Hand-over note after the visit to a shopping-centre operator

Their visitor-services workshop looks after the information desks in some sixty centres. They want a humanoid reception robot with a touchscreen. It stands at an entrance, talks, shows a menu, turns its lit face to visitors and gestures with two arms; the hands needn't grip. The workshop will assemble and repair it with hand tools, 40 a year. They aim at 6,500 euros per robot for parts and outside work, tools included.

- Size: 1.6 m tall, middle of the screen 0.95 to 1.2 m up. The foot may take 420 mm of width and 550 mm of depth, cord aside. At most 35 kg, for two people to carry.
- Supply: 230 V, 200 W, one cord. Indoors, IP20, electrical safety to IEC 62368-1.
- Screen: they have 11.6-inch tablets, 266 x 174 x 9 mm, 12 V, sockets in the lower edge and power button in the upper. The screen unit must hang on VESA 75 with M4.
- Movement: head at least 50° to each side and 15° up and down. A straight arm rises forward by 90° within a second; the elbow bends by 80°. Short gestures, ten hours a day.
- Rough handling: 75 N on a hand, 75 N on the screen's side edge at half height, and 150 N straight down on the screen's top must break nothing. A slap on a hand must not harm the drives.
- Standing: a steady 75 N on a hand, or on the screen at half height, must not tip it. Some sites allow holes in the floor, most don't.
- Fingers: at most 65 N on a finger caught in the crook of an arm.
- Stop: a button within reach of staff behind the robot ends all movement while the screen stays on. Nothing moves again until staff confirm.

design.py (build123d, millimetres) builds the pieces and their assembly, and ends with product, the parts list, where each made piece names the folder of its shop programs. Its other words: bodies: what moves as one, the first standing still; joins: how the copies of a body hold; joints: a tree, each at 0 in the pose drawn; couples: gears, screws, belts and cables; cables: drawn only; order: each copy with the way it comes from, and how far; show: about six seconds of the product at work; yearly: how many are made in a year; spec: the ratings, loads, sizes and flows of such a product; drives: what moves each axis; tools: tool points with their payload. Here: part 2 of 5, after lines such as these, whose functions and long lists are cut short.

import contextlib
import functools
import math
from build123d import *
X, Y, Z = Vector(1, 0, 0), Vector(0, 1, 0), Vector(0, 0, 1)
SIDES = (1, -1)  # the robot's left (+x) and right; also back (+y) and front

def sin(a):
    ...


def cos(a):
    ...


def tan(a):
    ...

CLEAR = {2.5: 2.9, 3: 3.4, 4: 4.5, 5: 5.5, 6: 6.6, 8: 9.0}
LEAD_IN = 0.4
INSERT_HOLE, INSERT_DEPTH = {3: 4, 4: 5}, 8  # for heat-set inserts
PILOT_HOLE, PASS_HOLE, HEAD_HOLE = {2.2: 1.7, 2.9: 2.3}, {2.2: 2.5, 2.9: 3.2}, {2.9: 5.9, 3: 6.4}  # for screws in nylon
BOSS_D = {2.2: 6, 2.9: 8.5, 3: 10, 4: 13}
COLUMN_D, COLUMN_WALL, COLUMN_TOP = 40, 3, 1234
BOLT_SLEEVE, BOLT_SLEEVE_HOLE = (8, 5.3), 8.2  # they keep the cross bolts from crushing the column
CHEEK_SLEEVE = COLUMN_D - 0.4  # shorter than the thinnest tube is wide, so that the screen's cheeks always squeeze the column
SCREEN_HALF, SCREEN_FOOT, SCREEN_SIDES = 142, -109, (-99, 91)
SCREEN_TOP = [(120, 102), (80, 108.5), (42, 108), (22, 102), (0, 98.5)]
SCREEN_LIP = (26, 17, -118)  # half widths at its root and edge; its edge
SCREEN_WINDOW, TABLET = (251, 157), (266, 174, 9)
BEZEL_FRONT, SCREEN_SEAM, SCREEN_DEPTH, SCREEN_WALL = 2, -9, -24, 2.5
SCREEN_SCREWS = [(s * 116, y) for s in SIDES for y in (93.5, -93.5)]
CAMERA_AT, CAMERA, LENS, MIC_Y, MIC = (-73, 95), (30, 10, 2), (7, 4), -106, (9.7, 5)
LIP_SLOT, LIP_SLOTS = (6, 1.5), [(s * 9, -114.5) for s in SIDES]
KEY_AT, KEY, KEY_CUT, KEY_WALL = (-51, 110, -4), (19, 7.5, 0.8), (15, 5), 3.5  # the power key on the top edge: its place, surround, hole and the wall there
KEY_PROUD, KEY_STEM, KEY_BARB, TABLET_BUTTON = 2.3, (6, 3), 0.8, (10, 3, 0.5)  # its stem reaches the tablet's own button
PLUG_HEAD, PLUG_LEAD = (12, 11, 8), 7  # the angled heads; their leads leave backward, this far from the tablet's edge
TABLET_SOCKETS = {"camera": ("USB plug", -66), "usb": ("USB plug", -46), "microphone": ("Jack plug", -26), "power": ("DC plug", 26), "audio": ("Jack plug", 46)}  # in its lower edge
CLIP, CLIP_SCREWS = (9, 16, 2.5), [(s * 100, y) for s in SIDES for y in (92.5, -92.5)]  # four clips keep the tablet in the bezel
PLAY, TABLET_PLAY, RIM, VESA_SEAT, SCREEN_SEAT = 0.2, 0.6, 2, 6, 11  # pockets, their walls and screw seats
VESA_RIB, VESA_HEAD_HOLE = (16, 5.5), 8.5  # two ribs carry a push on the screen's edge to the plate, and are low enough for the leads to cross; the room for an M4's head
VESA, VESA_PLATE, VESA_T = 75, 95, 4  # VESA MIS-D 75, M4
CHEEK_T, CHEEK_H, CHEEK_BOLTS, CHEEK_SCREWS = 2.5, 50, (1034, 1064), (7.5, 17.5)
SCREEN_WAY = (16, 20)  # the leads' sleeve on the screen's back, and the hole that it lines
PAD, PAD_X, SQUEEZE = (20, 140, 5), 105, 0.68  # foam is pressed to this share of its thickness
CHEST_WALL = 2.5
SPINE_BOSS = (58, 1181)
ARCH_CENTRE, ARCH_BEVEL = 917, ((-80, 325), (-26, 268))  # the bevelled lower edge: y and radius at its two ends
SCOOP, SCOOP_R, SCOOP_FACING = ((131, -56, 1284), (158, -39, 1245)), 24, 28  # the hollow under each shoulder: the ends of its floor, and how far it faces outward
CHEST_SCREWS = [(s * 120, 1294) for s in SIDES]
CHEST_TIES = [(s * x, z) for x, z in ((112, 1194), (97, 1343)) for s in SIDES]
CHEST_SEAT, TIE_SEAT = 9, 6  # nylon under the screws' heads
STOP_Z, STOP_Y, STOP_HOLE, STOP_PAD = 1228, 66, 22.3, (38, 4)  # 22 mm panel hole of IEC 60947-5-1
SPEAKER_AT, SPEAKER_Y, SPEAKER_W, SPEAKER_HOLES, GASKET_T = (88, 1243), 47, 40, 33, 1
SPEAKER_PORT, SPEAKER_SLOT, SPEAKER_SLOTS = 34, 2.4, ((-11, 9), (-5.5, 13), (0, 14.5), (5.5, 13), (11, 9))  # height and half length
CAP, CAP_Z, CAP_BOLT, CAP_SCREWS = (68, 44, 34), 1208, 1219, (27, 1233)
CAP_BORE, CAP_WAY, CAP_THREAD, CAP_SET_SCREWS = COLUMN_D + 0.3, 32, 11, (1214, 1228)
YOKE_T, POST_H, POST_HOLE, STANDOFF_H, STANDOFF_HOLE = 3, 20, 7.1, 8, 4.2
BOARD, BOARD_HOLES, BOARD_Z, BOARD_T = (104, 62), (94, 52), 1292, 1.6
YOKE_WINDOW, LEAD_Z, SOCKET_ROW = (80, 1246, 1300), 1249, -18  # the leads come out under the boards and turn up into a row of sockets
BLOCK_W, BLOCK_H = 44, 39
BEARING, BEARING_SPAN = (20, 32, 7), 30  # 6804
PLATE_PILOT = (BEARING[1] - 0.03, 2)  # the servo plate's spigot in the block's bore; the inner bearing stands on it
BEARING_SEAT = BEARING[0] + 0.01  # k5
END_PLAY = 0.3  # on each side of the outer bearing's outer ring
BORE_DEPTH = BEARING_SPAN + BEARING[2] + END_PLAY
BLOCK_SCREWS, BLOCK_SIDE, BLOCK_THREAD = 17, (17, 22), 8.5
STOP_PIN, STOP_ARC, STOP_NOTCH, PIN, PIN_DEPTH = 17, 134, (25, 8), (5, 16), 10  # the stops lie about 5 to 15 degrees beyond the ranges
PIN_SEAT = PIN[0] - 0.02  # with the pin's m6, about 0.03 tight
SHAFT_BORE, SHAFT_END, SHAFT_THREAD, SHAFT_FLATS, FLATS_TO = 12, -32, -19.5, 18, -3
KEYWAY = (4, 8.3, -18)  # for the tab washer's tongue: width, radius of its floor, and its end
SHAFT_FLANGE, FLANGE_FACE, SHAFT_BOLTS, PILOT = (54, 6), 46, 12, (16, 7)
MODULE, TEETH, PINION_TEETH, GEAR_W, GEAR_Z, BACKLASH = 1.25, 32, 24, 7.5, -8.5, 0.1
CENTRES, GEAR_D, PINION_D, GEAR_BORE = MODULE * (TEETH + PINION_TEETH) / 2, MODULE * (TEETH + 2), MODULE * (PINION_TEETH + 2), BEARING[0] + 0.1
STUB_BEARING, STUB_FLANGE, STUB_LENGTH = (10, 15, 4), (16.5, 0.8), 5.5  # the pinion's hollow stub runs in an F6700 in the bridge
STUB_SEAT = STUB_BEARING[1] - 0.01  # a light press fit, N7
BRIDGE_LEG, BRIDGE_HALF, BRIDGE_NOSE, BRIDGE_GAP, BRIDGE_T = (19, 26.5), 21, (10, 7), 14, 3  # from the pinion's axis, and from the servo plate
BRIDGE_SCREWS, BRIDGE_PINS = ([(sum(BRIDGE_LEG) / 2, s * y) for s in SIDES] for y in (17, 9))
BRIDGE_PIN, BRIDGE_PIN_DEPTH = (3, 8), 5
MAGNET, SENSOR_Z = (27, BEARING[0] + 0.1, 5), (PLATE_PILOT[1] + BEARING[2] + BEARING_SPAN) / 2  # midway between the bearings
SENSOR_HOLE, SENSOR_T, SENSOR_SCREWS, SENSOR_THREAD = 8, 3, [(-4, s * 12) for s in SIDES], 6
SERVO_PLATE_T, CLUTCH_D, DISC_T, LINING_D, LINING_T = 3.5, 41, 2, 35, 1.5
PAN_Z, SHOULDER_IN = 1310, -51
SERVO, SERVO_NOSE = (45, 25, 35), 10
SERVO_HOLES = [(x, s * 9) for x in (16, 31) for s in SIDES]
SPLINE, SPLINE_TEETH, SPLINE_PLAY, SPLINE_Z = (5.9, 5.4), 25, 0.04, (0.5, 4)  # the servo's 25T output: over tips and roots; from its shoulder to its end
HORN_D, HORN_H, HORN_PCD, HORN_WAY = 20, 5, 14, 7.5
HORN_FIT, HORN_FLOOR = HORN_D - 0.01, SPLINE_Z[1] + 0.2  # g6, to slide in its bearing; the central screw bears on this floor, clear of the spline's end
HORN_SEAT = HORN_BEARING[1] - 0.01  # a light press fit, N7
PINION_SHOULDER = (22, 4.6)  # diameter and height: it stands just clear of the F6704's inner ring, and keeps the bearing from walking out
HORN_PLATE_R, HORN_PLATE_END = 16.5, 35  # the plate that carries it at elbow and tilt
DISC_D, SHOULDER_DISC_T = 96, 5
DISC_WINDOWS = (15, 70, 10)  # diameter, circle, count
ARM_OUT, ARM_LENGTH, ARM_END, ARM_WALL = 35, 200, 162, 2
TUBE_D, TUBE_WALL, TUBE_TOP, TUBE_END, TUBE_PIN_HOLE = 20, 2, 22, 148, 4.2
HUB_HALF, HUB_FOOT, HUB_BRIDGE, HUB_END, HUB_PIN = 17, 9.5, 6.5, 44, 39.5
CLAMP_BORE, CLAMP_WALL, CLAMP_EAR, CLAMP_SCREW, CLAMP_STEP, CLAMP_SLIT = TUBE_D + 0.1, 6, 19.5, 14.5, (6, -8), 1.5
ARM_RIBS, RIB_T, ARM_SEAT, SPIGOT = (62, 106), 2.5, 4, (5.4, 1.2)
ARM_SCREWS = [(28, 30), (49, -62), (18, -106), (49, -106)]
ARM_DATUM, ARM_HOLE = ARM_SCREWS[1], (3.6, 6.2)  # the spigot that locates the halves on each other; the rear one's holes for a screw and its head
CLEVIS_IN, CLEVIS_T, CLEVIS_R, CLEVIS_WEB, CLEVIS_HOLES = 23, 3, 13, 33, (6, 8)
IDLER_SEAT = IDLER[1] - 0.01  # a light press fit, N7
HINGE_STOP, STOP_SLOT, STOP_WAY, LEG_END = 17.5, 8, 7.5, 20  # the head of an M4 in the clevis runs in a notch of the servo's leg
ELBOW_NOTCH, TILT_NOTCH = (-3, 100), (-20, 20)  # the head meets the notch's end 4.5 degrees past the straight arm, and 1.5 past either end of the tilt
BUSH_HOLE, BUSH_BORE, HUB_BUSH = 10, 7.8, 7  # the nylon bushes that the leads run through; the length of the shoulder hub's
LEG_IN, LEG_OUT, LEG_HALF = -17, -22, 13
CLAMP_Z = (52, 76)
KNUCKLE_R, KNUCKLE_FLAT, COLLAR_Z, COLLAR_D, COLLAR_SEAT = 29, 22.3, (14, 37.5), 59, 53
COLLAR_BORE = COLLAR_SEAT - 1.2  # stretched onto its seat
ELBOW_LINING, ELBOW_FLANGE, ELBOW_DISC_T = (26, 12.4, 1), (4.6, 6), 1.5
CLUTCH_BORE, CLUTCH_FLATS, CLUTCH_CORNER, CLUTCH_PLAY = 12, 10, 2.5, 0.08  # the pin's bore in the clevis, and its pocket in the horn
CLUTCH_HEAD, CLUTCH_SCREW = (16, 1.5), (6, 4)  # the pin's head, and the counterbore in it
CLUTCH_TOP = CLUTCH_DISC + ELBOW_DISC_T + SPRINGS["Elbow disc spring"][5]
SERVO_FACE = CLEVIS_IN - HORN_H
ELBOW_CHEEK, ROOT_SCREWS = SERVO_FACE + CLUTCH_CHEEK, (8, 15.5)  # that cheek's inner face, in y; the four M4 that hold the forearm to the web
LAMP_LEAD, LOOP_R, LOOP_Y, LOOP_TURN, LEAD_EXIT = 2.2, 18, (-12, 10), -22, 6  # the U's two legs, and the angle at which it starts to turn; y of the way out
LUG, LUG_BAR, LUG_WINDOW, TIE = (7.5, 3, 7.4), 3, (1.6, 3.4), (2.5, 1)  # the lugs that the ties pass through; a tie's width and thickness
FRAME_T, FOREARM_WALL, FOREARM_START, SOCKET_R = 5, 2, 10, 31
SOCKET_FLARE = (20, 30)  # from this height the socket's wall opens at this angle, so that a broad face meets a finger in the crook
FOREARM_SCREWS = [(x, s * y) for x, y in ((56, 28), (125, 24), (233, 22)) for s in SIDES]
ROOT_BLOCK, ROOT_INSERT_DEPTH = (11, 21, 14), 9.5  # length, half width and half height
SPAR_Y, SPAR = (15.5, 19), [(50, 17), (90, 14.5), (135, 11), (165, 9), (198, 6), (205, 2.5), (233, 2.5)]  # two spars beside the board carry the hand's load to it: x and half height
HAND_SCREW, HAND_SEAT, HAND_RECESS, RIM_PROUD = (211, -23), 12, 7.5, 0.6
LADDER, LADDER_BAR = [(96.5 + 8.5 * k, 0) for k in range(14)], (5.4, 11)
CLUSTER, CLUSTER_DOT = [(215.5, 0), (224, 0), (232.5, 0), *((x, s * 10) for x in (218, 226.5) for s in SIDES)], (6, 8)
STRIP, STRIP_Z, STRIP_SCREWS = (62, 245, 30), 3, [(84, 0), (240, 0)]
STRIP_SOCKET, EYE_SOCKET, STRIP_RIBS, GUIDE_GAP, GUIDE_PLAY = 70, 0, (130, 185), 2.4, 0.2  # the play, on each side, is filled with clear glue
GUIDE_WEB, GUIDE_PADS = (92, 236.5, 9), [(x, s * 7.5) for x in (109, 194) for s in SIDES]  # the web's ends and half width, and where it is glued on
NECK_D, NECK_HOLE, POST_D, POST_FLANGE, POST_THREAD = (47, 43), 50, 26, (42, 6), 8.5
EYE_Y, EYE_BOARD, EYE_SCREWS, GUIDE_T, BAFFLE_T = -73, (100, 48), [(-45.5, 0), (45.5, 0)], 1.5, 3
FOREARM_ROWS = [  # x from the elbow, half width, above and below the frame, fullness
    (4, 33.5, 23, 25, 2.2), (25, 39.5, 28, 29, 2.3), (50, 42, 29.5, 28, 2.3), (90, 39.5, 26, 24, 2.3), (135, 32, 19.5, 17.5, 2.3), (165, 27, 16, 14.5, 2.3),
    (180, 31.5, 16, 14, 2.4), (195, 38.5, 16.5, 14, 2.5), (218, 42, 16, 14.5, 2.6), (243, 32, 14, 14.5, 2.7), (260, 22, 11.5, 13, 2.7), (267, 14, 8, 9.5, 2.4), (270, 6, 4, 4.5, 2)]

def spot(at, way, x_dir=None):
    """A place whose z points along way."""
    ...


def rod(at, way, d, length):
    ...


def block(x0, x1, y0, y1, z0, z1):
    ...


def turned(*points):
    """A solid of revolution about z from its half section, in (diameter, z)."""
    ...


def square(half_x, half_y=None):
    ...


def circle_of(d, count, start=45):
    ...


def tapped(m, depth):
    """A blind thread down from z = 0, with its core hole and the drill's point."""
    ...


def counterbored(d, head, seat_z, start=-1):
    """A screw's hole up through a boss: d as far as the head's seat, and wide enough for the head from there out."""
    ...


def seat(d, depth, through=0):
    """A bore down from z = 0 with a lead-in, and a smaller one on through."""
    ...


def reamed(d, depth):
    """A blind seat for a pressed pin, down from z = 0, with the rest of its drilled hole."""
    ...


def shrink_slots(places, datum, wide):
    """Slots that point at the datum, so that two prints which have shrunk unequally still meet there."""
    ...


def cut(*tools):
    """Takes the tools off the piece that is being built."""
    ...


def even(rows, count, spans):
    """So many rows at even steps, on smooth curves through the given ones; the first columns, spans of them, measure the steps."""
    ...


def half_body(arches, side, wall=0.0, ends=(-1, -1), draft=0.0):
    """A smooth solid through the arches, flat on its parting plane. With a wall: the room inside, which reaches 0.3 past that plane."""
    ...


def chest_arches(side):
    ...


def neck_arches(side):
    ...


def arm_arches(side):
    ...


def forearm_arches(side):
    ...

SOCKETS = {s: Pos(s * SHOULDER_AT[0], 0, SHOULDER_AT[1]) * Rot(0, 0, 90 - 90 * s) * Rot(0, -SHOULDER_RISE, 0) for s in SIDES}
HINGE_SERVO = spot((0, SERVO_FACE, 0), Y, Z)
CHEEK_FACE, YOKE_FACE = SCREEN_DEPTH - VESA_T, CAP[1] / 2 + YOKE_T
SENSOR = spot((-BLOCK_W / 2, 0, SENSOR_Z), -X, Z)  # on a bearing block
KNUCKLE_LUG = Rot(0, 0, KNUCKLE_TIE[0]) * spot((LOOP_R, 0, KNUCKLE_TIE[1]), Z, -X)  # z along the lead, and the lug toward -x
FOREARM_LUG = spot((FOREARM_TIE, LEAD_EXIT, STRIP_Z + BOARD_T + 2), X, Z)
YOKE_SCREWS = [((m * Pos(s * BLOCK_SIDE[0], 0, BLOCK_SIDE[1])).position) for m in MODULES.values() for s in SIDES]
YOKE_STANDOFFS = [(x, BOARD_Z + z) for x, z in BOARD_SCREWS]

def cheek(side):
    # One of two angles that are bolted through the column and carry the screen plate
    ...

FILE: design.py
def make_left_screen_cheek():
    return cheek(1)


def make_right_screen_cheek():
    return cheek(-1)


def make_screen_plate():
    with BuildPart() as plate:
        with BuildSketch():
            RectangleRounded(VESA_PLATE, VESA_PLATE, 8)
        extrude(amount=VESA_T)
        Hole(SCREEN_WAY[1] / 2)
        with GridLocations(VESA, VESA, 2, 2):
            Hole(4 / 2)  # M4
        with Locations(*square(*CHEEK_SCREWS)):
            Hole(CLEAR[4] / 2)
    return plate.part


def screen_outline(inset_by=0.0):
    """Straight sides, a bowed foot with a small lip, and a bowed top that dips round the spine."""
    w, d = SCREEN_HALF - inset_by, inset_by
    top = [(w, SCREEN_SIDES[1] - d * 0.6), *((x, y - d) for x, y in SCREEN_TOP)]
    with BuildSketch() as outline:
        with BuildLine():
            Spline(*top, *((-x, y) for x, y in top[-2::-1]))
            for s in SIDES:
                Line((s * w, top[0][1]), (s * w, SCREEN_SIDES[0] + d))
            ThreePointArc((-w, SCREEN_SIDES[0] + d), (0, SCREEN_FOOT + d), (w, SCREEN_SIDES[0] + d))
        make_face()
        fillet(outline.vertices().filter_by(lambda v: abs(v.X) > w - 1), 8 - d)
        root, edge, y = SCREEN_LIP
        Polygon((-root + d * 0.4, SCREEN_FOOT + 1 + d), (-edge + d * 0.4, y + d), (edge - d * 0.4, y + d), (root - d * 0.4, SCREEN_FOOT + 1 + d), align=None)
    return outline.sketch


def make_bezel():
    (w, h, _), walls = TABLET, 2 * (PLAY + RIM)
    with BuildPart() as bezel:
        extrude(Pos(0, 0, SCREEN_SEAM) * screen_outline(), amount=BEZEL_FRONT - SCREEN_SEAM, dir=Z)
        chamfer(bezel.faces().sort_by(Axis.Z)[-1].edges(), 1.5)
        extrude(screen_outline(SCREEN_WALL), amount=-SCREEN_SEAM, dir=-Z, mode=Mode.SUBTRACT)
        with BuildSketch():
            Rectangle(w + 2 * (TABLET_PLAY + RIM), h + 2 * (TABLET_PLAY + RIM))
            with Locations(*SCREEN_SCREWS):
                Circle(4.5)
            with Locations(CAMERA_AT):
                Rectangle(CAMERA[0] + walls, CAMERA[1] + walls)
            with Locations((0, MIC_Y)):
                Circle(MIC[0] / 2 + RIM)
            with Locations(*CLIP_SCREWS):
                Circle(BOSS_D[2.2] / 2 + 0.5)
            Rectangle(w + 2 * TABLET_PLAY, h + 2 * TABLET_PLAY, mode=Mode.SUBTRACT)
        extrude(amount=SCREEN_SEAM)
        with BuildSketch(Plane.XY.offset(-0.01)):
            RectangleRounded(*SCREEN_WINDOW, 1.5)
        extrude(amount=BEZEL_FRONT + 0.1, taper=-30, mode=Mode.SUBTRACT)
        with BuildSketch(Plane.XY.offset(-LENS[1])):
            with Locations(CAMERA_AT):
                Rectangle(CAMERA[0] + 2 * PLAY, CAMERA[1] + 2 * PLAY)
        extrude(amount=SCREEN_SEAM, mode=Mode.SUBTRACT)
        with Locations((*CAMERA_AT, BEZEL_FRONT)):
            CounterSinkHole(LENS[0] / 2 + PLAY, LENS[0] / 2 + 1.5, BEZEL_FRONT + LENS[1], 90)
        with Locations((0, MIC_Y, SCREEN_SEAM)):
            Hole(MIC[0] / 2 + PLAY, -SCREEN_SEAM)
            with GridLocations(3, 1, 3, 1):
                Hole(1.5 / 2)  # for the sound
        with Locations(*((x, y, SCREEN_SEAM) for x, y in SCREEN_SCREWS)):
            Hole(INSERT_HOLE[3] / 2, INSERT_DEPTH)
        with Locations(*((x, y, SCREEN_SEAM) for x, y in CLIP_SCREWS)):
            Hole(PILOT_HOLE[2.2] / 2, INSERT_DEPTH)
        with BuildSketch(Plane.XY.offset(BEZEL_FRONT)):
            with Locations(*LIP_SLOTS):
                SlotOverall(*LIP_SLOT)
        extrude(amount=-BEZEL_FRONT - 1, mode=Mode.SUBTRACT)
        with BuildSketch():
            with Locations(*((x, -(h + PLUG_HEAD[1]) / 2) for _, x in TABLET_SOCKETS.values())):
                Rectangle(PLUG_HEAD[0] + 4 * TABLET_PLAY, PLUG_HEAD[1])
        extrude(amount=SCREEN_SEAM, mode=Mode.SUBTRACT)  # the rim opens for the tablet's plugs
        x, y, z = KEY_AT
        key = Plane(KEY_AT, x_dir=X, z_dir=Y)
        add(block(x - KEY[0] / 2 - 1, x + KEY[0] / 2 + 1, y - KEY_WALL, y, SCREEN_SEAM, 0.5))
        with BuildSketch(key):
            RectangleRounded(*KEY[:2], 2)
        extrude(amount=KEY[2])
        with BuildSketch(key.offset(KEY[2])):
            RectangleRounded(*KEY_CUT, 1)
        extrude(amount=-KEY[2] - KEY_WALL, mode=Mode.SUBTRACT)
        for size, start, length in (([c + 2 * (KEY_BARB + PLAY) for c in KEY_CUT], KEY_WALL, 3), ([c + 2 * PLAY for c in KEY_STEM], KEY_WALL, y - KEY_WALL - h / 2)):  # room for the barb; the stem's guide
            with BuildSketch(key.offset(-start)):
                Rectangle(*size)
            extrude(amount=-length, mode=Mode.SUBTRACT)
    return bezel.part


def make_power_key():
    """A plunger on the tablet's own button, which pushes it back. The barb on its springy arm catches behind the bezel's wall, and leaves it the tablet's play; z = 0 is that wall's outside."""
    (wide, thick), barb, foot = KEY_STEM, KEY_CUT[0] / 2 + KEY_BARB, TABLET[1] / 2 + TABLET_BUTTON[2] - KEY_AT[1]
    catch = -KEY_WALL - TABLET_PLAY
    with BuildPart() as key:
        with BuildSketch(Plane.XY.offset(KEY_PROUD)):
            RectangleRounded(*(c - 2 * PLAY for c in KEY_CUT), 1)
        extrude(amount=-KEY_PROUD - KEY_WALL + 0.8)
        chamfer(key.faces().sort_by(Axis.Z)[-1].edges(), LEAD_IN)
        with BuildSketch(Plane.XZ):
            Rectangle(wide, -foot, align=(Align.CENTER, Align.MAX))
            Polygon((wide / 2, foot + 3), (barb, catch - 1), (barb, catch), (barb - 1.2, catch), (wide / 2, foot + 7), align=None)
        extrude(amount=thick / 2, both=True)
    return key.part


def make_tablet_clip():
    # Screwed on the bezel's rim, it reaches over the tablet's back
    wide, long, t = CLIP
    with BuildPart() as clip:
        with BuildSketch():
            with Locations((0, (wide - long) / 2)):
                RectangleRounded(wide, long, 2)
            Circle(PASS_HOLE[2.2] / 2, mode=Mode.SUBTRACT)
        extrude(amount=t)
    return clip.part


def make_screen_back():
    # Screwed to the VESA 75 plate; its ribs press the tablet into the bezel through two foam pads
    floor = SCREEN_DEPTH + SCREEN_WALL
    with BuildPart() as back:
        extrude(Pos(0, 0, SCREEN_DEPTH) * screen_outline(), amount=SCREEN_SEAM - SCREEN_DEPTH, dir=Z)
        chamfer(back.faces().sort_by(Axis.Z)[0].edges(), 2)
        extrude(Pos(0, 0, floor) * screen_outline(SCREEN_WALL), amount=20, dir=Z, mode=Mode.SUBTRACT)
        with BuildSketch(Plane.XY.offset(floor)):
            with GridLocations(1, VESA, 1, 2):
                Rectangle(2 * PAD_X - PAD[0], VESA_RIB[0])
        extrude(amount=VESA_RIB[1])
        with BuildSketch(Plane.XY.offset(floor)):
            with GridLocations(2 * PAD_X, 1, 2, 1):
                Rectangle(PAD[0], PAD[1])
            with GridLocations(2 * PAD_X, PAD[1] / 4, 2, 4):
                Rectangle(PAD[0] - 2 * RIM, PAD[1] / 4 - 2 * RIM, mode=Mode.SUBTRACT)
        extrude(amount=-TABLET[2] - SQUEEZE * PAD[2] - floor)
        behind_camera = [(CAMERA_AT[0] + s * CAMERA[0] / 3, CAMERA_AT[1]) for s in SIDES]
        for places, d, top in ((SCREEN_SCREWS, BOSS_D[3], SCREEN_SEAM), (behind_camera, 6, -LENS[1] - CAMERA[2]), ([(0, MIC_Y)], 4, -MIC[1])):
            with BuildSketch(Plane.XY.offset(floor)):
                with Locations(*places):
                    Circle(d / 2)
            extrude(amount=top - floor)
        with BuildSketch(Plane.XY.offset(SCREEN_DEPTH)):
            Circle(SCREEN_WAY[1] / 2 - 0.3)
        extrude(amount=-VESA_T - CHEEK_T - 1)
        Hole(SCREEN_WAY[0] / 2)
        with Locations(*(spot((x, y, SCREEN_DEPTH), -Z) for x, y in SCREEN_SCREWS)):
            Hole(HEAD_HOLE[3] / 2, SCREEN_SEAT)
        extrude(shrink_slots(SCREEN_SCREWS, (0, 0), CLEAR[3]), amount=-SCREEN_DEPTH, dir=-Z, mode=Mode.SUBTRACT)
        with Locations(Z * (floor + VESA_RIB[1])):
            with GridLocations(VESA, VESA, 2, 2):
                CounterBoreHole(CLEAR[4] / 2, VESA_HEAD_HOLE / 2, SCREEN_WALL + VESA_RIB[1] - VESA_SEAT)
        with Locations(*square(*CHEEK_SCREWS)):
            Hole(VESA_HEAD_HOLE / 2)  # over the heads of the plate's screws
    return back.part


def make_tablet_pad():
    with BuildPart() as pad:
        with BuildSketch():
            RectangleRounded(PAD[0], PAD[1], 2)
        extrude(amount=PAD[2])
    return pad.part


# ---------------------------------------------------------------- yoke and drive modules

def make_column_cap():
    """A sleeved cross bolt locates it on the column, and two set screws take up the play."""
    w, d, h = CAP
    with BuildPart() as cap:
        Box(w, d, h, align=(Align.CENTER, Align.CENTER, Align.MIN))
        chamfer(cap.edges().filter_by(Axis.Z), 2)
        with Locations(Rot(180, 0, 0)):
            cut(seat(CAP_BORE, COLUMN_TOP - CAP_Z, CAP_WAY))
        with Locations(spot(Z * (CAP_BOLT - CAP_Z), Y)):
            Hole(BOLT_SLEEVE_HOLE / 2)
        with Locations(*(spot((w / 2, 0, z - CAP_Z), X) for z in CAP_SET_SCREWS)):
            Hole(5 / 2, w / 2)  # M5
        with Locations(*(spot((x, y, CAP_SCREWS[1] - CAP_Z), (0, y, 0)) for x, y in square(CAP_SCREWS[0], d / 2))):
            cut(tapped(5, CAP_THREAD))
    return cap.part


def make_yoke_plate():
    """Two of these hold the cap and the three blocks between them; y is the height above the cap's underside."""
    def at(out, up):
        p = (SOCKETS[1] * Pos(out, 0, up)).position
        return p.X, p.Z

    edge, w, top = SHOULDER_IN + BLOCK_H - 3, BLOCK_W / 2 + 2, BOARD_Z + BOARD[1] / 2 + 2
    half = [(CAP[0] / 2 + 2, CAP_Z), (62, 1240), at(SHOULDER_IN, -w), at(edge, -w), at(edge, w), at(SHOULDER_IN, w), (BOARD[0] / 2 + 3, top), (w + 6, top), (w, PAN_Z + BLOCK_H - 7)]
    with BuildPart() as plate:
        with BuildSketch() as outline:
            with Locations((0, -CAP_Z)):
                Polygon(*half, *((-x, z) for x, z in half[::-1]), align=None)
                fillet(outline.vertices(), 4)
                with Locations((0, YOKE_WINDOW[1])):
                    RectangleRounded(YOKE_WINDOW[0], YOKE_WINDOW[2] - YOKE_WINDOW[1], 5, align=(Align.CENTER, Align.MIN), mode=Mode.SUBTRACT)
                with Locations(*((s * 69, 1283) for s in SIDES)):
                    RectangleRounded(24, 34, 8, mode=Mode.SUBTRACT)
                for d, places in ((CLEAR[4], [(p.X, p.Z) for p in YOKE_SCREWS]), (CLEAR[5], [(s * CAP_SCREWS[0], CAP_SCREWS[1]) for s in SIDES]),
                                  (BOLT_SLEEVE_HOLE, [(0, CAP_BOLT)]), (STANDOFF_HOLE, YOKE_STANDOFFS), (POST_HOLE, CHEST_SCREWS)):
                    with Locations(*places):
                        Circle(d / 2, mode=Mode.SUBTRACT)
        extrude(amount=YOKE_T)
    return plate.part


def make_bearing_block():
    """One H7 bore takes both 6804 bearings; a shoulder at its outer end keeps them in."""
    with BuildPart() as housing:
        Box(BLOCK_W, BLOCK_W, BLOCK_H, align=(Align.CENTER, Align.CENTER, Align.MIN))
        chamfer(housing.edges().filter_by(Axis.Z), 1)
        with Locations(Rot(180, 0, 0)):
            cut(seat(BEARING[1], BORE_DEPTH, BEARING[1] - 3))
        with Locations(*(spot((x, y, 0), -Z) for x, y in square(BLOCK_SCREWS))):
            cut(tapped(3, BLOCK_THREAD))
        with Locations(*(spot((x, y, BLOCK_SIDE[1]), (0, y, 0)) for x, y in square(BLOCK_SIDE[0], BLOCK_W / 2))):
            cut(tapped(4, BLOCK_THREAD))
        with Locations((STOP_PIN, STOP_PIN, BLOCK_H)):
            cut(reamed(PIN_SEAT, PIN_DEPTH))
        with Locations(SENSOR):
            Hole(SENSOR_HOLE / 2, BLOCK_W / 2)
            with Locations(*SENSOR_SCREWS):
                cut(tapped(2.5, SENSOR_THREAD))
    return housing.part


SERVO_PLATE_HOLES = {CLEAR[3]: square(BLOCK_SCREWS) + [(CENTRES + x, y) for x, y in BRIDGE_SCREWS], CLEAR[2.5]: [(CENTRES + x, y) for x, y in SERVO_HOLES]}
SERVO_PLATE_PINS, SERVO_PLATE_WAY = (BRIDGE_PIN[0] + 0.02, [(CENTRES + x, y) for x, y in BRIDGE_PINS]), BEARING[1] - 3


def make_servo_plate():
    """Its spigot centres it in the block's bore and keeps the bearings in. Spigot, horn bearing's seat and dowel holes are cut in one set-up, so they fix the gears' centres."""
    half, end, (pilot, high) = BLOCK_W / 2 - 0.5, CENTRES + SERVO[0] - SERVO_NOSE + 1, PLATE_PILOT
    with BuildPart() as plate:
        with BuildSketch():
            with Locations(((end - half) / 2, 0)):
                RectangleRounded(end + half, 2 * half, 3)
        extrude(amount=-SERVO_PLATE_T)
        add(turned((0, 0), (pilot, 0), (pilot, high - LEAD_IN), (pilot - 2 * LEAD_IN, high), (0, high)))
        for d, places in (*SERVO_PLATE_HOLES.items(), SERVO_PLATE_PINS, (SERVO_PLATE_WAY, [(0, 0)])):
            with Locations(*places):
                Hole(d / 2)
        with Locations(spot((CENTRES, 0, -SERVO_PLATE_T), -Z)):
            cut(seat(HORN_SEAT, SERVO_PLATE_T))
    return plate.part


def bridge_plan():
    (inner, outer), (nose, narrow) = BRIDGE_LEG, BRIDGE_NOSE
    with BuildSketch() as plan:
        Polygon((-nose, -narrow), (inner - 2, -BRIDGE_HALF), (outer, -BRIDGE_HALF), (outer, BRIDGE_HALF), (inner - 2, BRIDGE_HALF), (-nose, narrow), align=None)
        fillet(plan.vertices(), 2)
    return plan.sketch


def make_pinion_bridge():
    """Dowelled to the servo plate, on which it stands with z = 0; its arm carries the pinion's outer bearing."""
    with BuildPart() as bridge:
        extrude(bridge_plan(), amount=BRIDGE_GAP + BRIDGE_T, dir=Z)
        cut(block(-30, BRIDGE_LEG[0], -30, 30, 0, BRIDGE_GAP))
        with Locations(spot(Z * BRIDGE_GAP, -Z)):
            cut(seat(STUB_SEAT, BRIDGE_T))
        with Locations(*(spot((x, y, 0), -Z) for x, y in BRIDGE_SCREWS)):
            cut(tapped(3, BLOCK_THREAD))
        with Locations(*(spot((x, y, 0), -Z) for x, y in BRIDGE_PINS)):
            cut(reamed(BRIDGE_PIN[0] - 0.02, BRIDGE_PIN_DEPTH))
    return bridge.part


def shaft_section():
    """(diameter, z) from the threaded end to the pilot."""
    d, under = BEARING[0], FLANGE_FACE - SHAFT_FLANGE[1]
    tip, pilot = FLANGE_FACE + PILOT[1], PILOT[0] - 0.05
    return [(d - 1.6, SHAFT_END), (d, SHAFT_END + 0.8), (d, -2), (BEARING_SEAT, 0), (BEARING_SEAT, BEARING_SPAN + BEARING[2]), (d + 3.5, BEARING_SPAN + BEARING[2]), (d + 3.5, under),
            (SHAFT_FLANGE[0], under), (SHAFT_FLANGE[0], FLANGE_FACE), (pilot, FLANGE_FACE), (pilot, tip - LEAD_IN), (pilot - 2 * LEAD_IN, tip)]


def make_hollow_shaft():
    """M20 x 1 for a KM 4 nut, a keyway for its tab washer and two flats for the clutch discs at one end; at the other a flange, notched for the stop pin."""
    with BuildPart() as shaft:
        tip = FLANGE_FACE + PILOT[1]
        add(turned(*shaft_section(), (SHAFT_BORE + 1, tip), (SHAFT_BORE, tip - 0.5), (SHAFT_BORE, SHAFT_END + 0.5), (SHAFT_BORE + 1, SHAFT_END)))
        with BuildSketch(Plane.XY.offset(SHAFT_END)):
            Circle(BEARING[0])
            Rectangle(2 * BEARING[0], SHAFT_FLATS, mode=Mode.SUBTRACT)
        extrude(amount=FLATS_TO - SHAFT_END, mode=Mode.SUBTRACT)
        wide, floor, end = KEYWAY
        with BuildSketch(Plane.YZ.offset(floor)):
            with Locations((0, SHAFT_END)):
                SlotOverall(2 * (end - SHAFT_END), wide, rotation=90)
        extrude(amount=BEARING[0], mode=Mode.SUBTRACT)
        with BuildSketch(Plane.XY.offset(FLANGE_FACE)):
            with BuildLine():
                path = CenterArc((0, 0), STOP_NOTCH[0], -STOP_ARC / 2, STOP_ARC)
            SlotArc(path, STOP_NOTCH[1])
        extrude(amount=-SHAFT_FLANGE[1], mode=Mode.SUBTRACT)
        with Locations(*square(SHAFT_BOLTS)):
            Hole(4 / 2)  # M4
    return shaft.part


def ring(outer, bore, length):
    with BuildPart() as part:
        with BuildSketch():
            Circle(outer / 2)
            Circle(bore / 2, mode=Mode.SUBTRACT)
        extrude(amount=length)
    return part.part


BETWEEN_BEARINGS = BEARING_SPAN - BEARING[2] - PLATE_PILOT[1]
SPACERS = {"outer": (BEARING[1] - 0.1, 28.5, BETWEEN_BEARINGS - END_PLAY), "inner": (23.5, BEARING[0] + 0.1, (BETWEEN_BEARINGS - MAGNET[2]) / 2),
           "clutch": (23.5, BEARING[0] + 0.1, PLATE_PILOT[1] - GEAR_Z - LINING_T - DISC_T)}


def make_outer_spacer():
    return ring(*SPACERS["outer"])


def make_inner_spacer():
    return ring(*SPACERS["inner"])


def make_clutch_spacer():
    return ring(*SPACERS["clutch"])


def make_cheek_sleeve():
    return ring(*BOLT_SLEEVE, CHEEK_SLEEVE)


def make_cap_sleeve():
    return ring(*BOLT_SLEEVE, 2 * YOKE_FACE)


def keyed_disc(outer, t, shaft, flats):
    """Slides on a shaft with two flats, and turns with it."""
    with BuildPart() as disc:
        with BuildSketch():
            Circle(outer / 2)
        extrude(amount=t)
        with BuildSketch():
            Circle(shaft / 2 + 0.15)
            Rectangle(outer, flats + 0.25, mode=Mode.INTERSECT)
        extrude(amount=t, mode=Mode.SUBTRACT)
    return disc.part


def make_clutch_disc():
    return keyed_disc(CLUTCH_D, DISC_T, BEARING[0], SHAFT_FLATS)


def gear_outline(teeth):
    """Involute teeth of 20 degrees, one of them centred on x."""
    pitch = MODULE * teeth / 2
    base, tip, root = pitch * cos(20), pitch + MODULE, pitch - 1.25 * MODULE

    def half_angle(r):
        a = math.acos(base / max(r, base))
        return math.degrees((math.pi * MODULE / 2 - BACKLASH) / 2 / pitch + tan(20) - math.radians(20) - math.tan(a) + a)

    def point(r, a):
        return r * cos(a), r * sin(a)

    step = 360 / teeth
    with BuildSketch() as outline:
        with BuildLine():
            for a in (step * k for k in range(teeth)):
                for s in SIDES:
                    ThreePointArc(*(point(r, a + s * half_angle(r)) for r in (base, pitch, tip)))
                    Line(point(base, a + s * half_angle(base)), point(root, a + s * (half_angle(base) + 0.6)))
                Line(point(tip, a - half_angle(tip)), point(tip, a + half_angle(tip)))
                Line(point(root, a + half_angle(base) + 0.6), point(root, a + step - half_angle(base) - 0.6))
        make_face()
    return outline.sketch


def make_shaft_gear():
    """Runs free on the shaft, and drives it through the clutch's linings."""
    with BuildPart() as gear:
        extrude(gear_outline(TEETH), amount=GEAR_W, dir=Z)
        with Locations((0, 0, GEAR_W)):
            cut(seat(GEAR_BORE, GEAR_W))
    return gear.part


def spline_corners(grown=SPLINE_PLAY):
    count = 2 * SPLINE_TEETH
    return [((SPLINE[k % 2] + grown) / 2 * cos(360 * k / count), (SPLINE[k % 2] + grown) / 2 * sin(360 * k / count)) for k in range(count)]


def spline(z0, z1, grown=SPLINE_PLAY):
    """The servo's teeth; with their play, the broached hole that fits them."""
    with BuildPart() as teeth:
        with BuildSketch(Plane.XY.offset(z0)):
            Polygon(*spline_corners(grown), align=None)
        extrude(amount=z1 - z0)
    return teeth.part


PINION_Z = (-GEAR_Z, GEAR_W - GEAR_Z)  # its teeth, on the servo's z


def horn_foot():
    """(diameter, z) of the end of a horn or pinion that goes into its F6704."""
    return [(HORN_FIT - 2 * LEAD_IN, SPLINE_Z[0]), (HORN_FIT, SPLINE_Z[0] + LEAD_IN)]

def pinion_hub():
    d, z = PINION_SHOULDER
    return [*horn_foot(), (HORN_FIT, z), (d, z), (d, PINION_Z[0])]


def pinion_stub():
    d, end = STUB_BEARING[0] - 0.01, PINION_Z[1] + STUB_LENGTH  # g6
    return [(d, PINION_Z[1]), (d, end - LEAD_IN), (d - 2 * LEAD_IN, end)]


def make_servo_gear():
    """One piece with its splined hub and its stub, through which the central screw goes in. It runs in grease on the brass wheel."""
    with BuildPart() as gear:
        extrude(Pos(0, 0, PINION_Z[0]) * gear_outline(PINION_TEETH), amount=GEAR_W, dir=Z)
        add(turned((0, SPLINE_Z[0]), *pinion_hub(), *pinion_stub(), (0, PINION_Z[1] + STUB_LENGTH)))
        cut(spline(0, HORN_FLOOR), rod(Z * HORN_FLOOR, Z, HORN_WAY, 30))
    return gear.part


# ---------------------------------------------------------------- chest: printed halves, drawn where they stand

def arch_bevel(grown=0.0):
    (y0, r0), (y1, r1) = ARCH_BEVEL
    return spot((0, 0, ARCH_CENTRE), Y) * turned((0, y0), (2 * (r0 + grown), y0), (2 * (r1 + grown), y1), (0, y1))


def front_reliefs(grown=0.0):
    """The bevel of the arch, and the scoop under each shoulder."""
    tools = [arch_bevel(1.4 * grown)]
    for s in SIDES:
        a, b = (Vector(s * x, y, z) for x, y, z in SCOOP)
        along = (b - a).normalized()
        out = along.cross(Vector(s * sin(SCOOP_FACING), -cos(SCOOP_FACING), 0)).cross(along).normalized()
        tools.append(rod(a + out * SCOOP_R - along * 25, along, 2 * (SCOOP_R + grown), (b - a).length + 50))
    return tools


def spine_boss(wall=0.0):
    d, z = SPINE_BOSS[0] - 2 * wall, SPINE_BOSS[1] + wall
    return turned((0, z), (d - 9, z), (d - 3, z + 2), (d, z + 6), (d, z + 21), (0, z + 21))


def chest(side, bosses, holes):
    way, w = Y * side, CHEST_WALL
    with BuildPart() as room:
        add(half_body(chest_arches(side), way, w, (w, w)))
        if side < 0:
            cut(*front_reliefs(w))
        add([half_body(neck_arches(side), way, w, (w, w)), spine_boss(w)], clean=False)
        cut(*bosses, *(rod((x, side * (CAP[1] / 2 + POST_H), z), way, BOSS_D[4], 40) for x, z in CHEST_SCREWS), *(rod((x, -side, z), way, BOSS_D[3], 80) for x, z in CHEST_TIES))
    with BuildPart() as shell:
        add(half_body(chest_arches(side), way))
        if side < 0:
            cut(*front_reliefs())
        add([half_body(neck_arches(side), way), spine_boss() & block(-50, 50, 0, side * 50, 1100, 1300)], clean=False)
        if side > 0:
            add(rod((0, STOP_Y - 12, STOP_Z), Y, STOP_PAD[0], 12), clean=False)
        cut(room.part)
        cut(rod((0, 0, 1170), Z, COLUMN_D + 1, 25), rod((0, 0, 1365), Z, NECK_HOLE, 20), *(SOCKETS[s] * rod((0, 0, 0), -X, SHAFT_FLANGE[0] + 4, 12) for s in SIDES))
        cut(*(spot((x, side * (CAP[1] / 2 + POST_H), z), way) * counterbored(CLEAR[4], 9, CHEST_SEAT) for x, z in CHEST_SCREWS), *holes)
    return shell.part


def tie_hole(x, z):
    """For an M3 screw from behind, into an insert of the front half."""
    return spot((x, 0, z), Y) * counterbored(CLEAR[3], HEAD_HOLE[3], TIE_SEAT)


def make_chest_front():
    return chest(-1, [], [rod((x, 1, z), -Y, INSERT_HOLE[3], INSERT_DEPTH + 1) for x, z in CHEST_TIES])


SPEAKER_SCREWS = [(s * SPEAKER_AT[0] + x, SPEAKER_AT[1] + z) for s in SIDES for x, z in square(SPEAKER_HOLES / 2)]


def make_chest_back():
    # With the stop button's pad, the speakers' seats and slots, and slots for the screws that tie the halves
    x, z = SPEAKER_AT
    seats = [block(s * x - SPEAKER_W / 2, s * x + SPEAKER_W / 2, SPEAKER_Y, 80, z - SPEAKER_W / 2, z + SPEAKER_W / 2).cut(rod((s * x, 0, z), Y, SPEAKER_PORT, 90)) for s in SIDES]
    stops = [rod((a, SPEAKER_Y + 1, b), -Y, 5, 1 + SQUEEZE * GASKET_T) for a, b in SPEAKER_SCREWS]  # the screws clamp on these, beside the gasket
    slots = [block(s * x - half, s * x + half, SPEAKER_Y, 80, z + dz - SPEAKER_SLOT / 2, z + dz + SPEAKER_SLOT / 2) for s in SIDES for dz, half in SPEAKER_SLOTS]
    stop = spot((0, STOP_Y, STOP_Z), -Y) * counterbored(STOP_HOLE, STOP_PAD[0] - 6, STOP_PAD[1])
    ties = [Solid.extrude(f, Y * (TIE_SEAT + 2)) for f in (Plane.XZ.offset(1) * shrink_slots(CHEST_TIES, (0, CHEST_SCREWS[0][1]), CLEAR[3])).faces()]
    return chest(1, [*seats, *stops, rod((0, STOP_Y - 12, STOP_Z), Y, STOP_PAD[0] - 1, 20)],
                 [*slots, stop, *ties, *(rod((x, TIE_SEAT, z), Y, HEAD_HOLE[3], 90) for x, z in CHEST_TIES), *(rod((x, SPEAKER_Y - 1, z), Y, PILOT_HOLE[2.2], 8.2) for x, z in SPEAKER_SCREWS)])


def make_speaker_gasket():
    return ring(SPEAKER_W, SPEAKER_PORT, GASKET_T)


# ---------------------------------------------------------------- arms

def make_shoulder_disc():
    """The black ring between chest and arm."""
    with BuildPart() as disc:
        with BuildSketch():
            Circle(DISC_D / 2)
            for d, places in ((PILOT[0] + 0.2, [(0, 0)]), (CLEAR[4], square(SHAFT_BOLTS)), (DISC_WINDOWS[0], circle_of(*DISC_WINDOWS[1:], 0))):
                with Locations(*places):
                    Circle(d / 2, mode=Mode.SUBTRACT)
        extrude(amount=SHOULDER_DISC_T)
    return disc.part


def clamp_heights(length):
    return [-length / 4, -3 * length / 4]


def clamp_cuts(length, pins):
    """A slit clamp on the arm tube, with its mouth on z = 0 and its ear toward +y: bore, slit, steps, and the threads of two clamp screws and the stop screws."""
    near, far = CLAMP_STEP
    y = CLAMP_SCREW - 4
    return [seat(CLAMP_BORE, length + 0.5), block(-CLAMP_SLIT / 2, CLAMP_SLIT / 2, 0, 30, 0, -length), block(near, 30, y, 30, 0, -length), block(far, -30, y, 30, 0, -length),
            *(rod((0, CLAMP_SCREW, z), way, d, 20) for z in clamp_heights(length) for way, d in ((X, CLEAR[4]), (-X, 4))),
            *(rod((0, 0, -pin), -Y, 4, TUBE_D / 2 + CLAMP_WALL) for pin in pins)]


def hub_side():
    """The shoulder hub seen along y: foot, bridge and clamp."""
    back, end, bridge = ARM_OUT - TUBE_D / 2 - CLAMP_WALL, ARM_OUT + CLAMP_EAR, -TUBE_TOP - HUB_BRIDGE
    with BuildSketch() as side:
        Polygon((0, bridge), (back, bridge), (back, -HUB_END), (end, -HUB_END), (end, -TUBE_TOP), (HUB_FOOT, -TUBE_TOP), (HUB_FOOT, HUB_HALF), (0, HUB_HALF), align=None)
        fillet([side.vertices().sort_by_distance(p)[0] for p in ((back, bridge, 0), (HUB_FOOT, -TUBE_TOP, 0))], 6.5)
    return side.sketch


HUB_CLAMP = spot((ARM_OUT, 0, -HUB_END), -Z, Y)


def make_shoulder_hub():
    # Bolted to the shaft's flange; it clamps the arm tube
    with BuildPart() as hub:
        extrude(Plane.XZ.offset(-HUB_HALF) * hub_side(), amount=2 * HUB_HALF, dir=-Y)
        with Locations(HUB_CLAMP):
            cut(*clamp_cuts(HUB_END - TUBE_TOP, [HUB_END - HUB_PIN]))
        with Locations(spot((0, 0, 0), -X)):
            cut(seat(PILOT[0], PILOT[1] - SHOULDER_DISC_T + 0.5))
            Hole(BUSH_HOLE / 2)
            with GridLocations(2 * SHAFT_BOLTS, 2 * SHAFT_BOLTS, 2, 2):
                Hole(CLEAR[4] / 2)
    return hub.part


SWIVEL_PINS = (6, 16)  # below the mouth of the elbow's clamp
SWIVEL_SLOT, SWIVEL_SLOTS = (9.2, TUBE_PIN_HOLE), [TUBE_END - (ARM_LENGTH - CLAMP_Z[1] + pin) for pin in SWIVEL_PINS]  # length and width; heights on the tube
TUBE_HOLES = [(TUBE_END - HUB_PIN, X), (TUBE_END - ARM_RIBS[0], Y)]


def make_arm_tube():
    # Holes for the hub's stop screw and the shells' pegs; two slots that limit the swivel while it is set
    with BuildPart() as tube:
        add(ring(TUBE_D, TUBE_D - 2 * TUBE_WALL, TUBE_END - TUBE_TOP))
        with Locations(*(spot(Z * z, way) for z, way in TUBE_HOLES)):
            Hole(TUBE_PIN_HOLE / 2)
        with BuildSketch(Plane.YZ):
            with Locations(*((0, z) for z in SWIVEL_SLOTS)):
                SlotOverall(*SWIVEL_SLOT)
        extrude(amount=-TUBE_D, mode=Mode.SUBTRACT)
    return tube.part


@functools.cache
def arm_shell(rear):
    """Half of the upper arm on the side of +y: the rear one takes the screws' heads, the front one their threads."""
    with BuildPart() as room:
        add(half_body(arm_arches(1), Y, ARM_WALL))
        cut(*(rod((x, -1, z), Y, BOSS_D[2.9], 60) for x, z in ARM_SCREWS))
        cut(*(block(0, 70, -2, 40, -z - RIB_T / 2, -z + RIB_T / 2) for z in ARM_RIBS))
    with BuildPart() as shell:
        add(half_body(arm_arches(1), Y))
        cut(room.part)
        cut(block(-10, 80, -10, 50, -ARM_END, -200), rod((ARM_OUT, 0, -50), -Z, TUBE_D + 0.2, 70))
        add([rod((ARM_OUT, TUBE_D / 2 - TUBE_WALL, -ARM_RIBS[0]), Y, TUBE_PIN_HOLE - 0.3, 6), rod((ARM_OUT, TUBE_D / 2 + 0.2, -ARM_RIBS[0]), Y, 6, 6)], clean=False)
        with Locations(*(spot((x, 0, z), Y) for x, z in ARM_SCREWS)):
            if rear:
                cut(counterbored(*ARM_HOLE, ARM_SEAT))
            else:
                add(rod((0, 0, 0.5), -Z, SPIGOT[0], SPIGOT[1] + 0.5), clean=False)
                cut(rod((0, 0, -2), Z, PILOT_HOLE[2.9], 11.5))
        if rear:
            wide, deep = SPIGOT[0] + 2 * PLAY, SPIGOT[1] + PLAY + 1
            cut(rod((ARM_DATUM[0], -1, ARM_DATUM[1]), Y, wide, deep))
            extrude(Plane.XZ.offset(1) * shrink_slots([p for p in ARM_SCREWS if p != ARM_DATUM], ARM_DATUM, wide), amount=deep, dir=Y, mode=Mode.SUBTRACT, clean=False)
    return shell.part


def mirrored(shape):
    with BuildPart() as part:
        add(shape)
        mirror(about=Plane.XZ, mode=Mode.REPLACE)
    return part.part


def make_left_arm_front():
    return mirrored(arm_shell(False))


def make_left_arm_rear():
    return arm_shell(True)


def make_right_arm_front():
    return arm_shell(False)


def make_right_arm_rear():
    return mirrored(arm_shell(True))


def bracket_side():
    """The elbow bracket seen along x, in (y, z): the servo's leg, a jog, and the clamp."""
    back, foot = -TUBE_D / 2 - CLAMP_WALL, -LEG_END
    with BuildSketch() as side:
        Polygon((LEG_OUT, foot), (LEG_IN, foot), (LEG_IN, 38), (-9, 44), (-9, CLAMP_Z[0]), (CLAMP_EAR, CLAMP_Z[0]), (CLAMP_EAR, CLAMP_Z[1]), (back, CLAMP_Z[1]),
                (back, 48), (LEG_OUT, 40), align=None)
        fillet([side.vertices().sort_by_distance(p)[0] for p in ((LEG_IN, 38, 0), (-9, CLAMP_Z[0], 0), (back, 48, 0))], 5.5)
    return side.sketch


ELBOW_CLAMP = Pos(0, 0, CLAMP_Z[1])
SERVO_BACK = [(-y, LEG_OUT, x) for x, y in SERVO_HOLES]
SERVO_SEAT, SERVO_SEAT_D = 2.7, 5


def servo_leg_holes():
    return [spot(Vector(p) + Y * SERVO_SEAT, -Y) * counterbored(CLEAR[2.5], SERVO_SEAT_D, 0, SERVO_SEAT + LEG_OUT - LEG_IN) for p in SERVO_BACK]


def stop_notch(start, end):
    """The notch in a servo's leg in which the clevis's stop screw runs; its angles count from straight down, toward +x."""
    with BuildPart() as notch:
        with BuildSketch(Plane.XZ.offset(-LEG_OUT)):
            with BuildLine():
                path = CenterArc((0, 0), HINGE_STOP, start - 90, end - start)
            SlotArc(path, STOP_SLOT)
        extrude(amount=LEG_OUT - LEG_IN)
    return notch.part


def make_elbow_bracket():
    # Clamped on the arm tube; its leg carries the elbow's servo and idler screw, and has a notch that stops the straight arm
    with BuildPart() as bracket:
        extrude(Plane.YZ.offset(-LEG_HALF) * bracket_side(), amount=2 * LEG_HALF, dir=X)
        with Locations(ELBOW_CLAMP):
            cut(*clamp_cuts(CLAMP_Z[1] - CLAMP_Z[0], SWIVEL_PINS))
        cut(*servo_leg_holes(), rod((0, LEG_OUT, 0), Y, 4, LEG_IN - LEG_OUT))
        cut(stop_notch(*ELBOW_NOTCH))
        cut(block(-30, 30, LEG_OUT, LEG_IN, 0, -30) - rod((0, LEG_OUT, 0), Y, 2 * LEG_END, LEG_IN - LEG_OUT))
    return bracket.part


def horn_plate_outline(grown=0.0):
    with BuildSketch() as outline:
        Circle(HORN_PLATE_R + grown)
        Rectangle(HORN_PLATE_END + grown, 2 * (LEG_HALF + grown), align=(Align.MIN, Align.CENTER))
        columns = outline.vertices().filter_by(lambda v: abs(v.Y) > 1).group_by(Axis.X)
        fillet(columns[0], 6 - grown)
        fillet(outline.vertices().group_by(Axis.X)[-1], 2 + grown)
    return outline.sketch


def make_horn_plate():
    # Screwed on the face of an elbow's or the tilt's servo, it carries the bearing round the horn
    with BuildPart() as plate:
        extrude(horn_plate_outline(), amount=SERVO_PLATE_T, dir=Z)
        with Locations(Z * SERVO_PLATE_T):
            cut(seat(HORN_SEAT, SERVO_PLATE_T))
        with Locations(*SERVO_HOLES):
            Hole(CLEAR[2.5] / 2)
    return plate.part


def make_tilt_horn():
    # Splined on the tilt servo's output, it runs in the horn plate's bearing and takes the clevis's four screws
    with BuildPart() as horn:
        add(turned((0, SPLINE_Z[0]), *horn_foot(), (HORN_FIT, HORN_H), (0, HORN_H)))
        cut(spline(0, HORN_FLOOR), rod(Z * HORN_FLOOR, Z, HORN_WAY, HORN_H))
        with PolarLocations(HORN_PCD / 2, 4, 45):
            Hole(3 / 2)  # M3
    return horn.part


def elbow_horn_section():
    (under, top), d = ELBOW_FLANGE, ELBOW_LINING[0]
    return [*horn_foot(), (HORN_FIT, under), (d, under), (d, top)]


def make_elbow_horn():
    # Splined on the elbow servo's output; its flange is the clutch's inner face, and its pocket keys the clutch pin
    with BuildPart() as horn:
        add(turned((0, SPLINE_Z[0]), *elbow_horn_section(), (0, ELBOW_FLANGE[1])))
        cut(spline(0, HORN_FLOOR))
        with BuildSketch(Plane.XY.offset(HORN_FLOOR)):
            RectangleRounded(CLUTCH_BORE, CLUTCH_FLATS, CLUTCH_CORNER)
        extrude(amount=HORN_H, mode=Mode.SUBTRACT)
    return horn.part


def clutch_pin_section():
    d, (head, high) = CLUTCH_BORE - CLUTCH_PLAY, CLUTCH_HEAD
    return [(d - 2 * LEAD_IN, HORN_FLOOR), (d, HORN_FLOOR + LEAD_IN), (d, CLUTCH_TOP), (head, CLUTCH_TOP), (head, CLUTCH_TOP + high)]


CLUTCH_SEAT = CLUTCH_TOP + CLUTCH_HEAD[1] - CLUTCH_SCREW[1]


def make_clutch_pin():
    # The central screw draws it hard onto the horn, so its length alone sets the spring and nothing can back off. The clevis turns on it
    top = CLUTCH_TOP + CLUTCH_HEAD[1]
    with BuildPart() as pin:
        add(turned((0, HORN_FLOOR), *clutch_pin_section(), (0, top)))
        with BuildSketch(Plane.XY.offset(CLUTCH_TOP)):
            Circle(CLUTCH_BORE)
            Rectangle(2 * CLUTCH_BORE, CLUTCH_FLATS - CLUTCH_PLAY, mode=Mode.SUBTRACT)
        extrude(amount=-CLUTCH_TOP, mode=Mode.SUBTRACT)
        with Locations(Z * top):
            CounterBoreHole(CLEAR[3] / 2, CLUTCH_SCREW[0] / 2, CLUTCH_SCREW[1])
    return pin.part


def make_elbow_disc():
    # The clutch's outer face
    return keyed_disc(ELBOW_LINING[0], ELBOW_DISC_T, CLUTCH_BORE - CLUTCH_PLAY, CLUTCH_FLATS - CLUTCH_PLAY)


def tie_lug():
    """The lamps' lead runs along z, on a bar that a cable tie goes round."""
    (deep, wide, long), (gap, window), r = LUG, LUG_WINDOW, LAMP_LEAD / 2
    return block(-r, -deep, -wide / 2, wide / 2, -long / 2, long / 2) - block(-r - LUG_BAR, -r - LUG_BAR - gap, -wide, wide, -window / 2, window / 2)


def capsule(r, top):
    """A ball at the origin that runs on upward as a cylinder."""
    return Solid.revolve(Face(Wire([Edge.make_three_point_arc((0, 0, -r), (r * cos(45), 0, -r * sin(45)), (r, 0, 0)),
                                    *Wire.make_polygon([(r, 0, 0), (r, 0, top), (0, 0, top), (0, 0, -r)], close=False).edges()])), 360, Axis.Z)


def make_knuckle():
    """The black ball of the elbow. It slides over the servo's case and is shut in between leg and horn plate; the lamps' lead is tied to a lug in it, and leaves by a slot."""
    face, half, play = SERVO_FACE, SERVO[1] / 2 + PLAY, 0.3
    with BuildPart() as knuckle:
        add(capsule(KNUCKLE_R, COLLAR_Z[0]))
        cut(*(block(-40, 40, s * KNUCKLE_FLAT, s * 40, -40, COLLAR_Z[0] + 1) for s in SIDES))
        add(rod((0, 0, COLLAR_Z[0]), Z, COLLAR_SEAT, COLLAR_Z[1] - COLLAR_Z[0]))
        cut(capsule(COLLAR_SEAT / 2 - 2, 40) & block(-40, 40, LEG_IN + 2, face - 2, -40, 40))
        cut(block(-half, half, -40, 0, -SERVO_NOSE - PLAY, 40), block(-half, half, 0, 40, -SERVO_NOSE - PLAY, SERVO[0] - SERVO_NOSE + PLAY))
        cut(block(-LEG_HALF - play, LEG_HALF + play, -40, LEG_IN, -40, 40), block(0, 40, -40, LEG_IN, -40, STOP_SLOT), block(-8, 40, LEAD_EXIT - 2.5, LEAD_EXIT + 2.5, 8, -40))
        add(KNUCKLE_LUG * tie_lug())
        extrude(HINGE_SERVO * horn_plate_outline(play), amount=20, dir=Y, mode=Mode.SUBTRACT)
    return knuckle.part


COLLAR_BEAD = 13


def make_elbow_collar():
    """Soft, to cushion a finger that the forearm presses against it."""
    h, d = COLLAR_Z[1] - COLLAR_Z[0], COLLAR_D
    with BuildPart() as collar:
        add(turned((COLLAR_BORE, 0), (d - 1.5, 0), (d - 1, COLLAR_BEAD - 1.5), (d + 1, COLLAR_BEAD - 0.5), (d + 1, COLLAR_BEAD + 0.5), (d, COLLAR_BEAD + 1.5), (d - 0.4, h), (COLLAR_BORE, h)))
    return collar.part


def clevis_blank(cheek):
    """The cheek at +y lies at the horn; the other takes the F695 bearing and the stop screw, which goes in through the first."""
    t, inner, web = CLEVIS_T, CLEVIS_IN, CLEVIS_WEB
    with BuildPart() as clevis:
        with BuildSketch(Plane.YZ) as front:
            Polygon((-inner - t, CLEVIS_R), (-inner - t, -web - t), (cheek + t, -web - t), (cheek + t, CLEVIS_R), (cheek, CLEVIS_R), (cheek, -web), (-inner, -web), (-inner, CLEVIS_R), align=None)
            fillet(front.vertices().group_by(Axis.Y)[1], t)
            fillet(front.vertices().group_by(Axis.Y)[0], 2 * t)
        extrude(amount=CLEVIS_R, both=True)
        with BuildSketch(Plane.XZ):
            Circle(CLEVIS_R)
            Rectangle(2 * CLEVIS_R, web + t, align=(Align.CENTER, Align.MAX))
        extrude(amount=cheek + t, both=True, mode=Mode.INTERSECT)
        with Locations(spot(-Y * inner, Y)):
            Hole(IDLER_SEAT / 2, t)
        cut(rod((0, -inner, -HINGE_STOP), -Y, 4, t), rod((0, cheek, -HINGE_STOP), Y, STOP_WAY, t))  # M4
    return clevis.part


def make_clevis():
    # The tilt's: screwed on the neck post, and to the horn
    with BuildPart() as clevis:
        add(clevis_blank(CLEVIS_IN))
        with Locations(spot(Y * CLEVIS_IN, Y)):
            Hole(HORN_WAY / 2, CLEVIS_T)
            with PolarLocations(HORN_PCD / 2, 4, 45):
                Hole(CLEAR[3] / 2, CLEVIS_T)
        with Locations(-Z * CLEVIS_WEB):
            Hole(BUSH_HOLE / 2, CLEVIS_T)
            with Locations(*square(*CLEVIS_HOLES)):
                Hole(CLEAR[3] / 2, CLEVIS_T)
    return clevis.part


def make_elbow_clevis():
    # Its cheek at the horn is the clutch's plate, with a lining bonded on each face
    with BuildPart() as clevis:
        add(clevis_blank(ELBOW_CHEEK))
        with Locations(spot(Y * ELBOW_CHEEK, Y)):
            Hole(CLUTCH_BORE / 2, CLEVIS_T)
        with Locations(-Z * CLEVIS_WEB):
            with Locations((0, LEAD_EXIT)):
                Hole(BUSH_HOLE / 2, CLEVIS_T)
            with Locations(*square(*ROOT_SCREWS)):
                Hole(CLEAR[4] / 2, CLEVIS_T)
    return clevis.part


def forearm_plan(grown, start):
    rows = [r for r in even(FOREARM_ROWS, 40, 2)[:-1] if r[1] + grown > 10]
    edge = [(r[0] + grown * max(0, r[0] - 225) / 50, r[1] + grown * min(1, (285 - r[0]) / 50)) for r in rows]
    with BuildSketch() as plan:
        with BuildLine():
            Spline(*edge, (FOREARM_ROWS[-1][0] + grown + 0.2, 0), *((x, -y) for x, y in edge[::-1]))
            Line(edge[0], (edge[0][0], -edge[0][1]))
        make_face()
        Rectangle(2 * start, 200, mode=Mode.SUBTRACT)
    return plan.sketch


def elbow_socket(wall=0.0):
    """The room for the knuckle and the collar at the forearm's rear; it flares toward the top."""
    (z, angle), r = SOCKET_FLARE, SOCKET_R + wall
    return Solid.revolve(Face(Wire([Edge.make_three_point_arc((0, 0, -r), (r * cos(45), 0, -r * sin(45)), (r, 0, 0)),
                                    *Wire.make_polygon([(r, 0, 0), (r, 0, z), (r + 20 * tan(angle), 0, z + 20), (0, 0, z + 20), (0, 0, -r)], close=False).edges()])), 360, Axis.Z)


def clevis_room():
    """For the clevis, for the clutch with its spring still free, and for the stop screw's tip."""
    play, idler_side = 0.6, -CLEVIS_IN - CLEVIS_T
    return [block(-1, CLEVIS_WEB + CLEVIS_T, idler_side - play, ELBOW_CHEEK + CLEVIS_T + play, -CLEVIS_R - play, CLEVIS_R + play),
            rod((0, 0, 0), Y, ELBOW_LINING[0] + 2 * play, SERVO_FACE + CLUTCH_TOP + 1), block(-1, HINGE_STOP + 3, idler_side - play - 2, 0, -FRAME_T, FRAME_T)]


def make_forearm_frame():
    """The forearm's backbone; its rim is the dark line between the white shells."""
    t, root, (long, wide, high) = FRAME_T, CLEVIS_WEB + CLEVIS_T, ROOT_BLOCK
    with BuildPart() as frame:
        extrude(Pos(0, 0, -t / 2) * forearm_plan(RIM_PROUD, FOREARM_START), amount=t, dir=Z)
        extrude(Pos(0, 0, 2 - t / 2) * forearm_plan(-6, root + 14), amount=t, dir=Z, mode=Mode.SUBTRACT)
        add([block(root, root + long, -wide, wide, -high, high), FOREARM_LUG * tie_lug()])
        with BuildSketch(Plane.XZ.offset(-SPAR_Y[1]), Plane.XZ.offset(SPAR_Y[0])):
            edge = [(root, high), *SPAR]
            Polygon(*((x, -z) for x, z in edge), *edge[::-1], align=None)
        extrude(amount=SPAR_Y[1] - SPAR_Y[0])
        add([*(rod((x, y, -t / 2), Z, 9, t) for x, y in FOREARM_SCREWS), rod((*HAND_SCREW, -9), Z, 7, 9 + t / 2), *(rod((x, y, -7), Z, BOSS_D[2.2], 7 + STRIP_Z) for x, y in STRIP_SCREWS)])
        add([block(x - 1, x + 1, -SPAR_Y[0], SPAR_Y[0], -1, STRIP_Z) for x in STRIP_RIBS])
        cut(elbow_socket(), *clevis_room(), rod((root, LEAD_EXIT, 0), X, BUSH_HOLE + 1.2, 14), *(rod((root, y, z), X, INSERT_HOLE[4], ROOT_INSERT_DEPTH) for z, y in square(*ROOT_SCREWS)))
        cut(*(rod((x, y, -t), Z, PASS_HOLE[2.9], 2 * t) for x, y in FOREARM_SCREWS))
        cut(rod((*HAND_SCREW, t), -Z, PILOT_HOLE[2.9], 12.5), *(rod((x, y, t), -Z, PILOT_HOLE[2.2], 11) for x, y in STRIP_SCREWS))
    return frame.part


def forearm_shell(side, bosses, holes):
    way = Z * side
    with BuildPart() as room:
        add(half_body(forearm_arches(side), way, FOREARM_WALL, (-1, FOREARM_WALL)))
        cut(*bosses, *(rod((x, y, 0), way, BOSS_D[2.9], 40) for x, y in FOREARM_SCREWS))
    with BuildPart() as shell:
        add(half_body(forearm_arches(side), way))
        cut(room.part)
        cut(block(-10, FOREARM_START, -50, 50, -50, 50))
        cut(elbow_socket())
        cut(*holes)
    return shell.part


def light_bars(grown):
    with BuildSketch() as bars:
        for size, places in ((LADDER_BAR, LADDER), (CLUSTER_DOT, CLUSTER)):
            with Locations(*places):
                SlotOverall(size[1] + grown, size[0] + grown, rotation=90)
    return bars.sketch


STRIP_TOP = STRIP_Z + BOARD_T
GUIDE_TOP = STRIP_TOP + GUIDE_GAP + GUIDE_T


def make_forearm_top():
    # A wall shuts its socket at the elbow. Printed nylon lets too little light through, so a light guide is glued in, sanded flush and lacquered with it
    windows = [Solid.extrude(f, Z * 40) for f in (Pos(0, 0, GUIDE_TOP + 0.5) * light_bars(GUIDE_PLAY)).faces()]
    screw = Pos(*HAND_SCREW) * counterbored(PASS_HOLE[2.9], HAND_RECESS, HAND_SEAT)
    bosses = [rod((*HAND_SCREW, 0), Z, HAND_RECESS + 2.5, 30), elbow_socket(FOREARM_WALL) - clevis_room()[:2], *(rod((x, y, GUIDE_TOP), Z, 3, 30) for x, y in GUIDE_PADS)]
    return forearm_shell(1, bosses, [*windows, screw, *(rod((x, y, 0), Z, PILOT_HOLE[2.9], 11.5) for x, y in FOREARM_SCREWS)])


UNDER_SEAT = -FRAME_T / 2 - 3
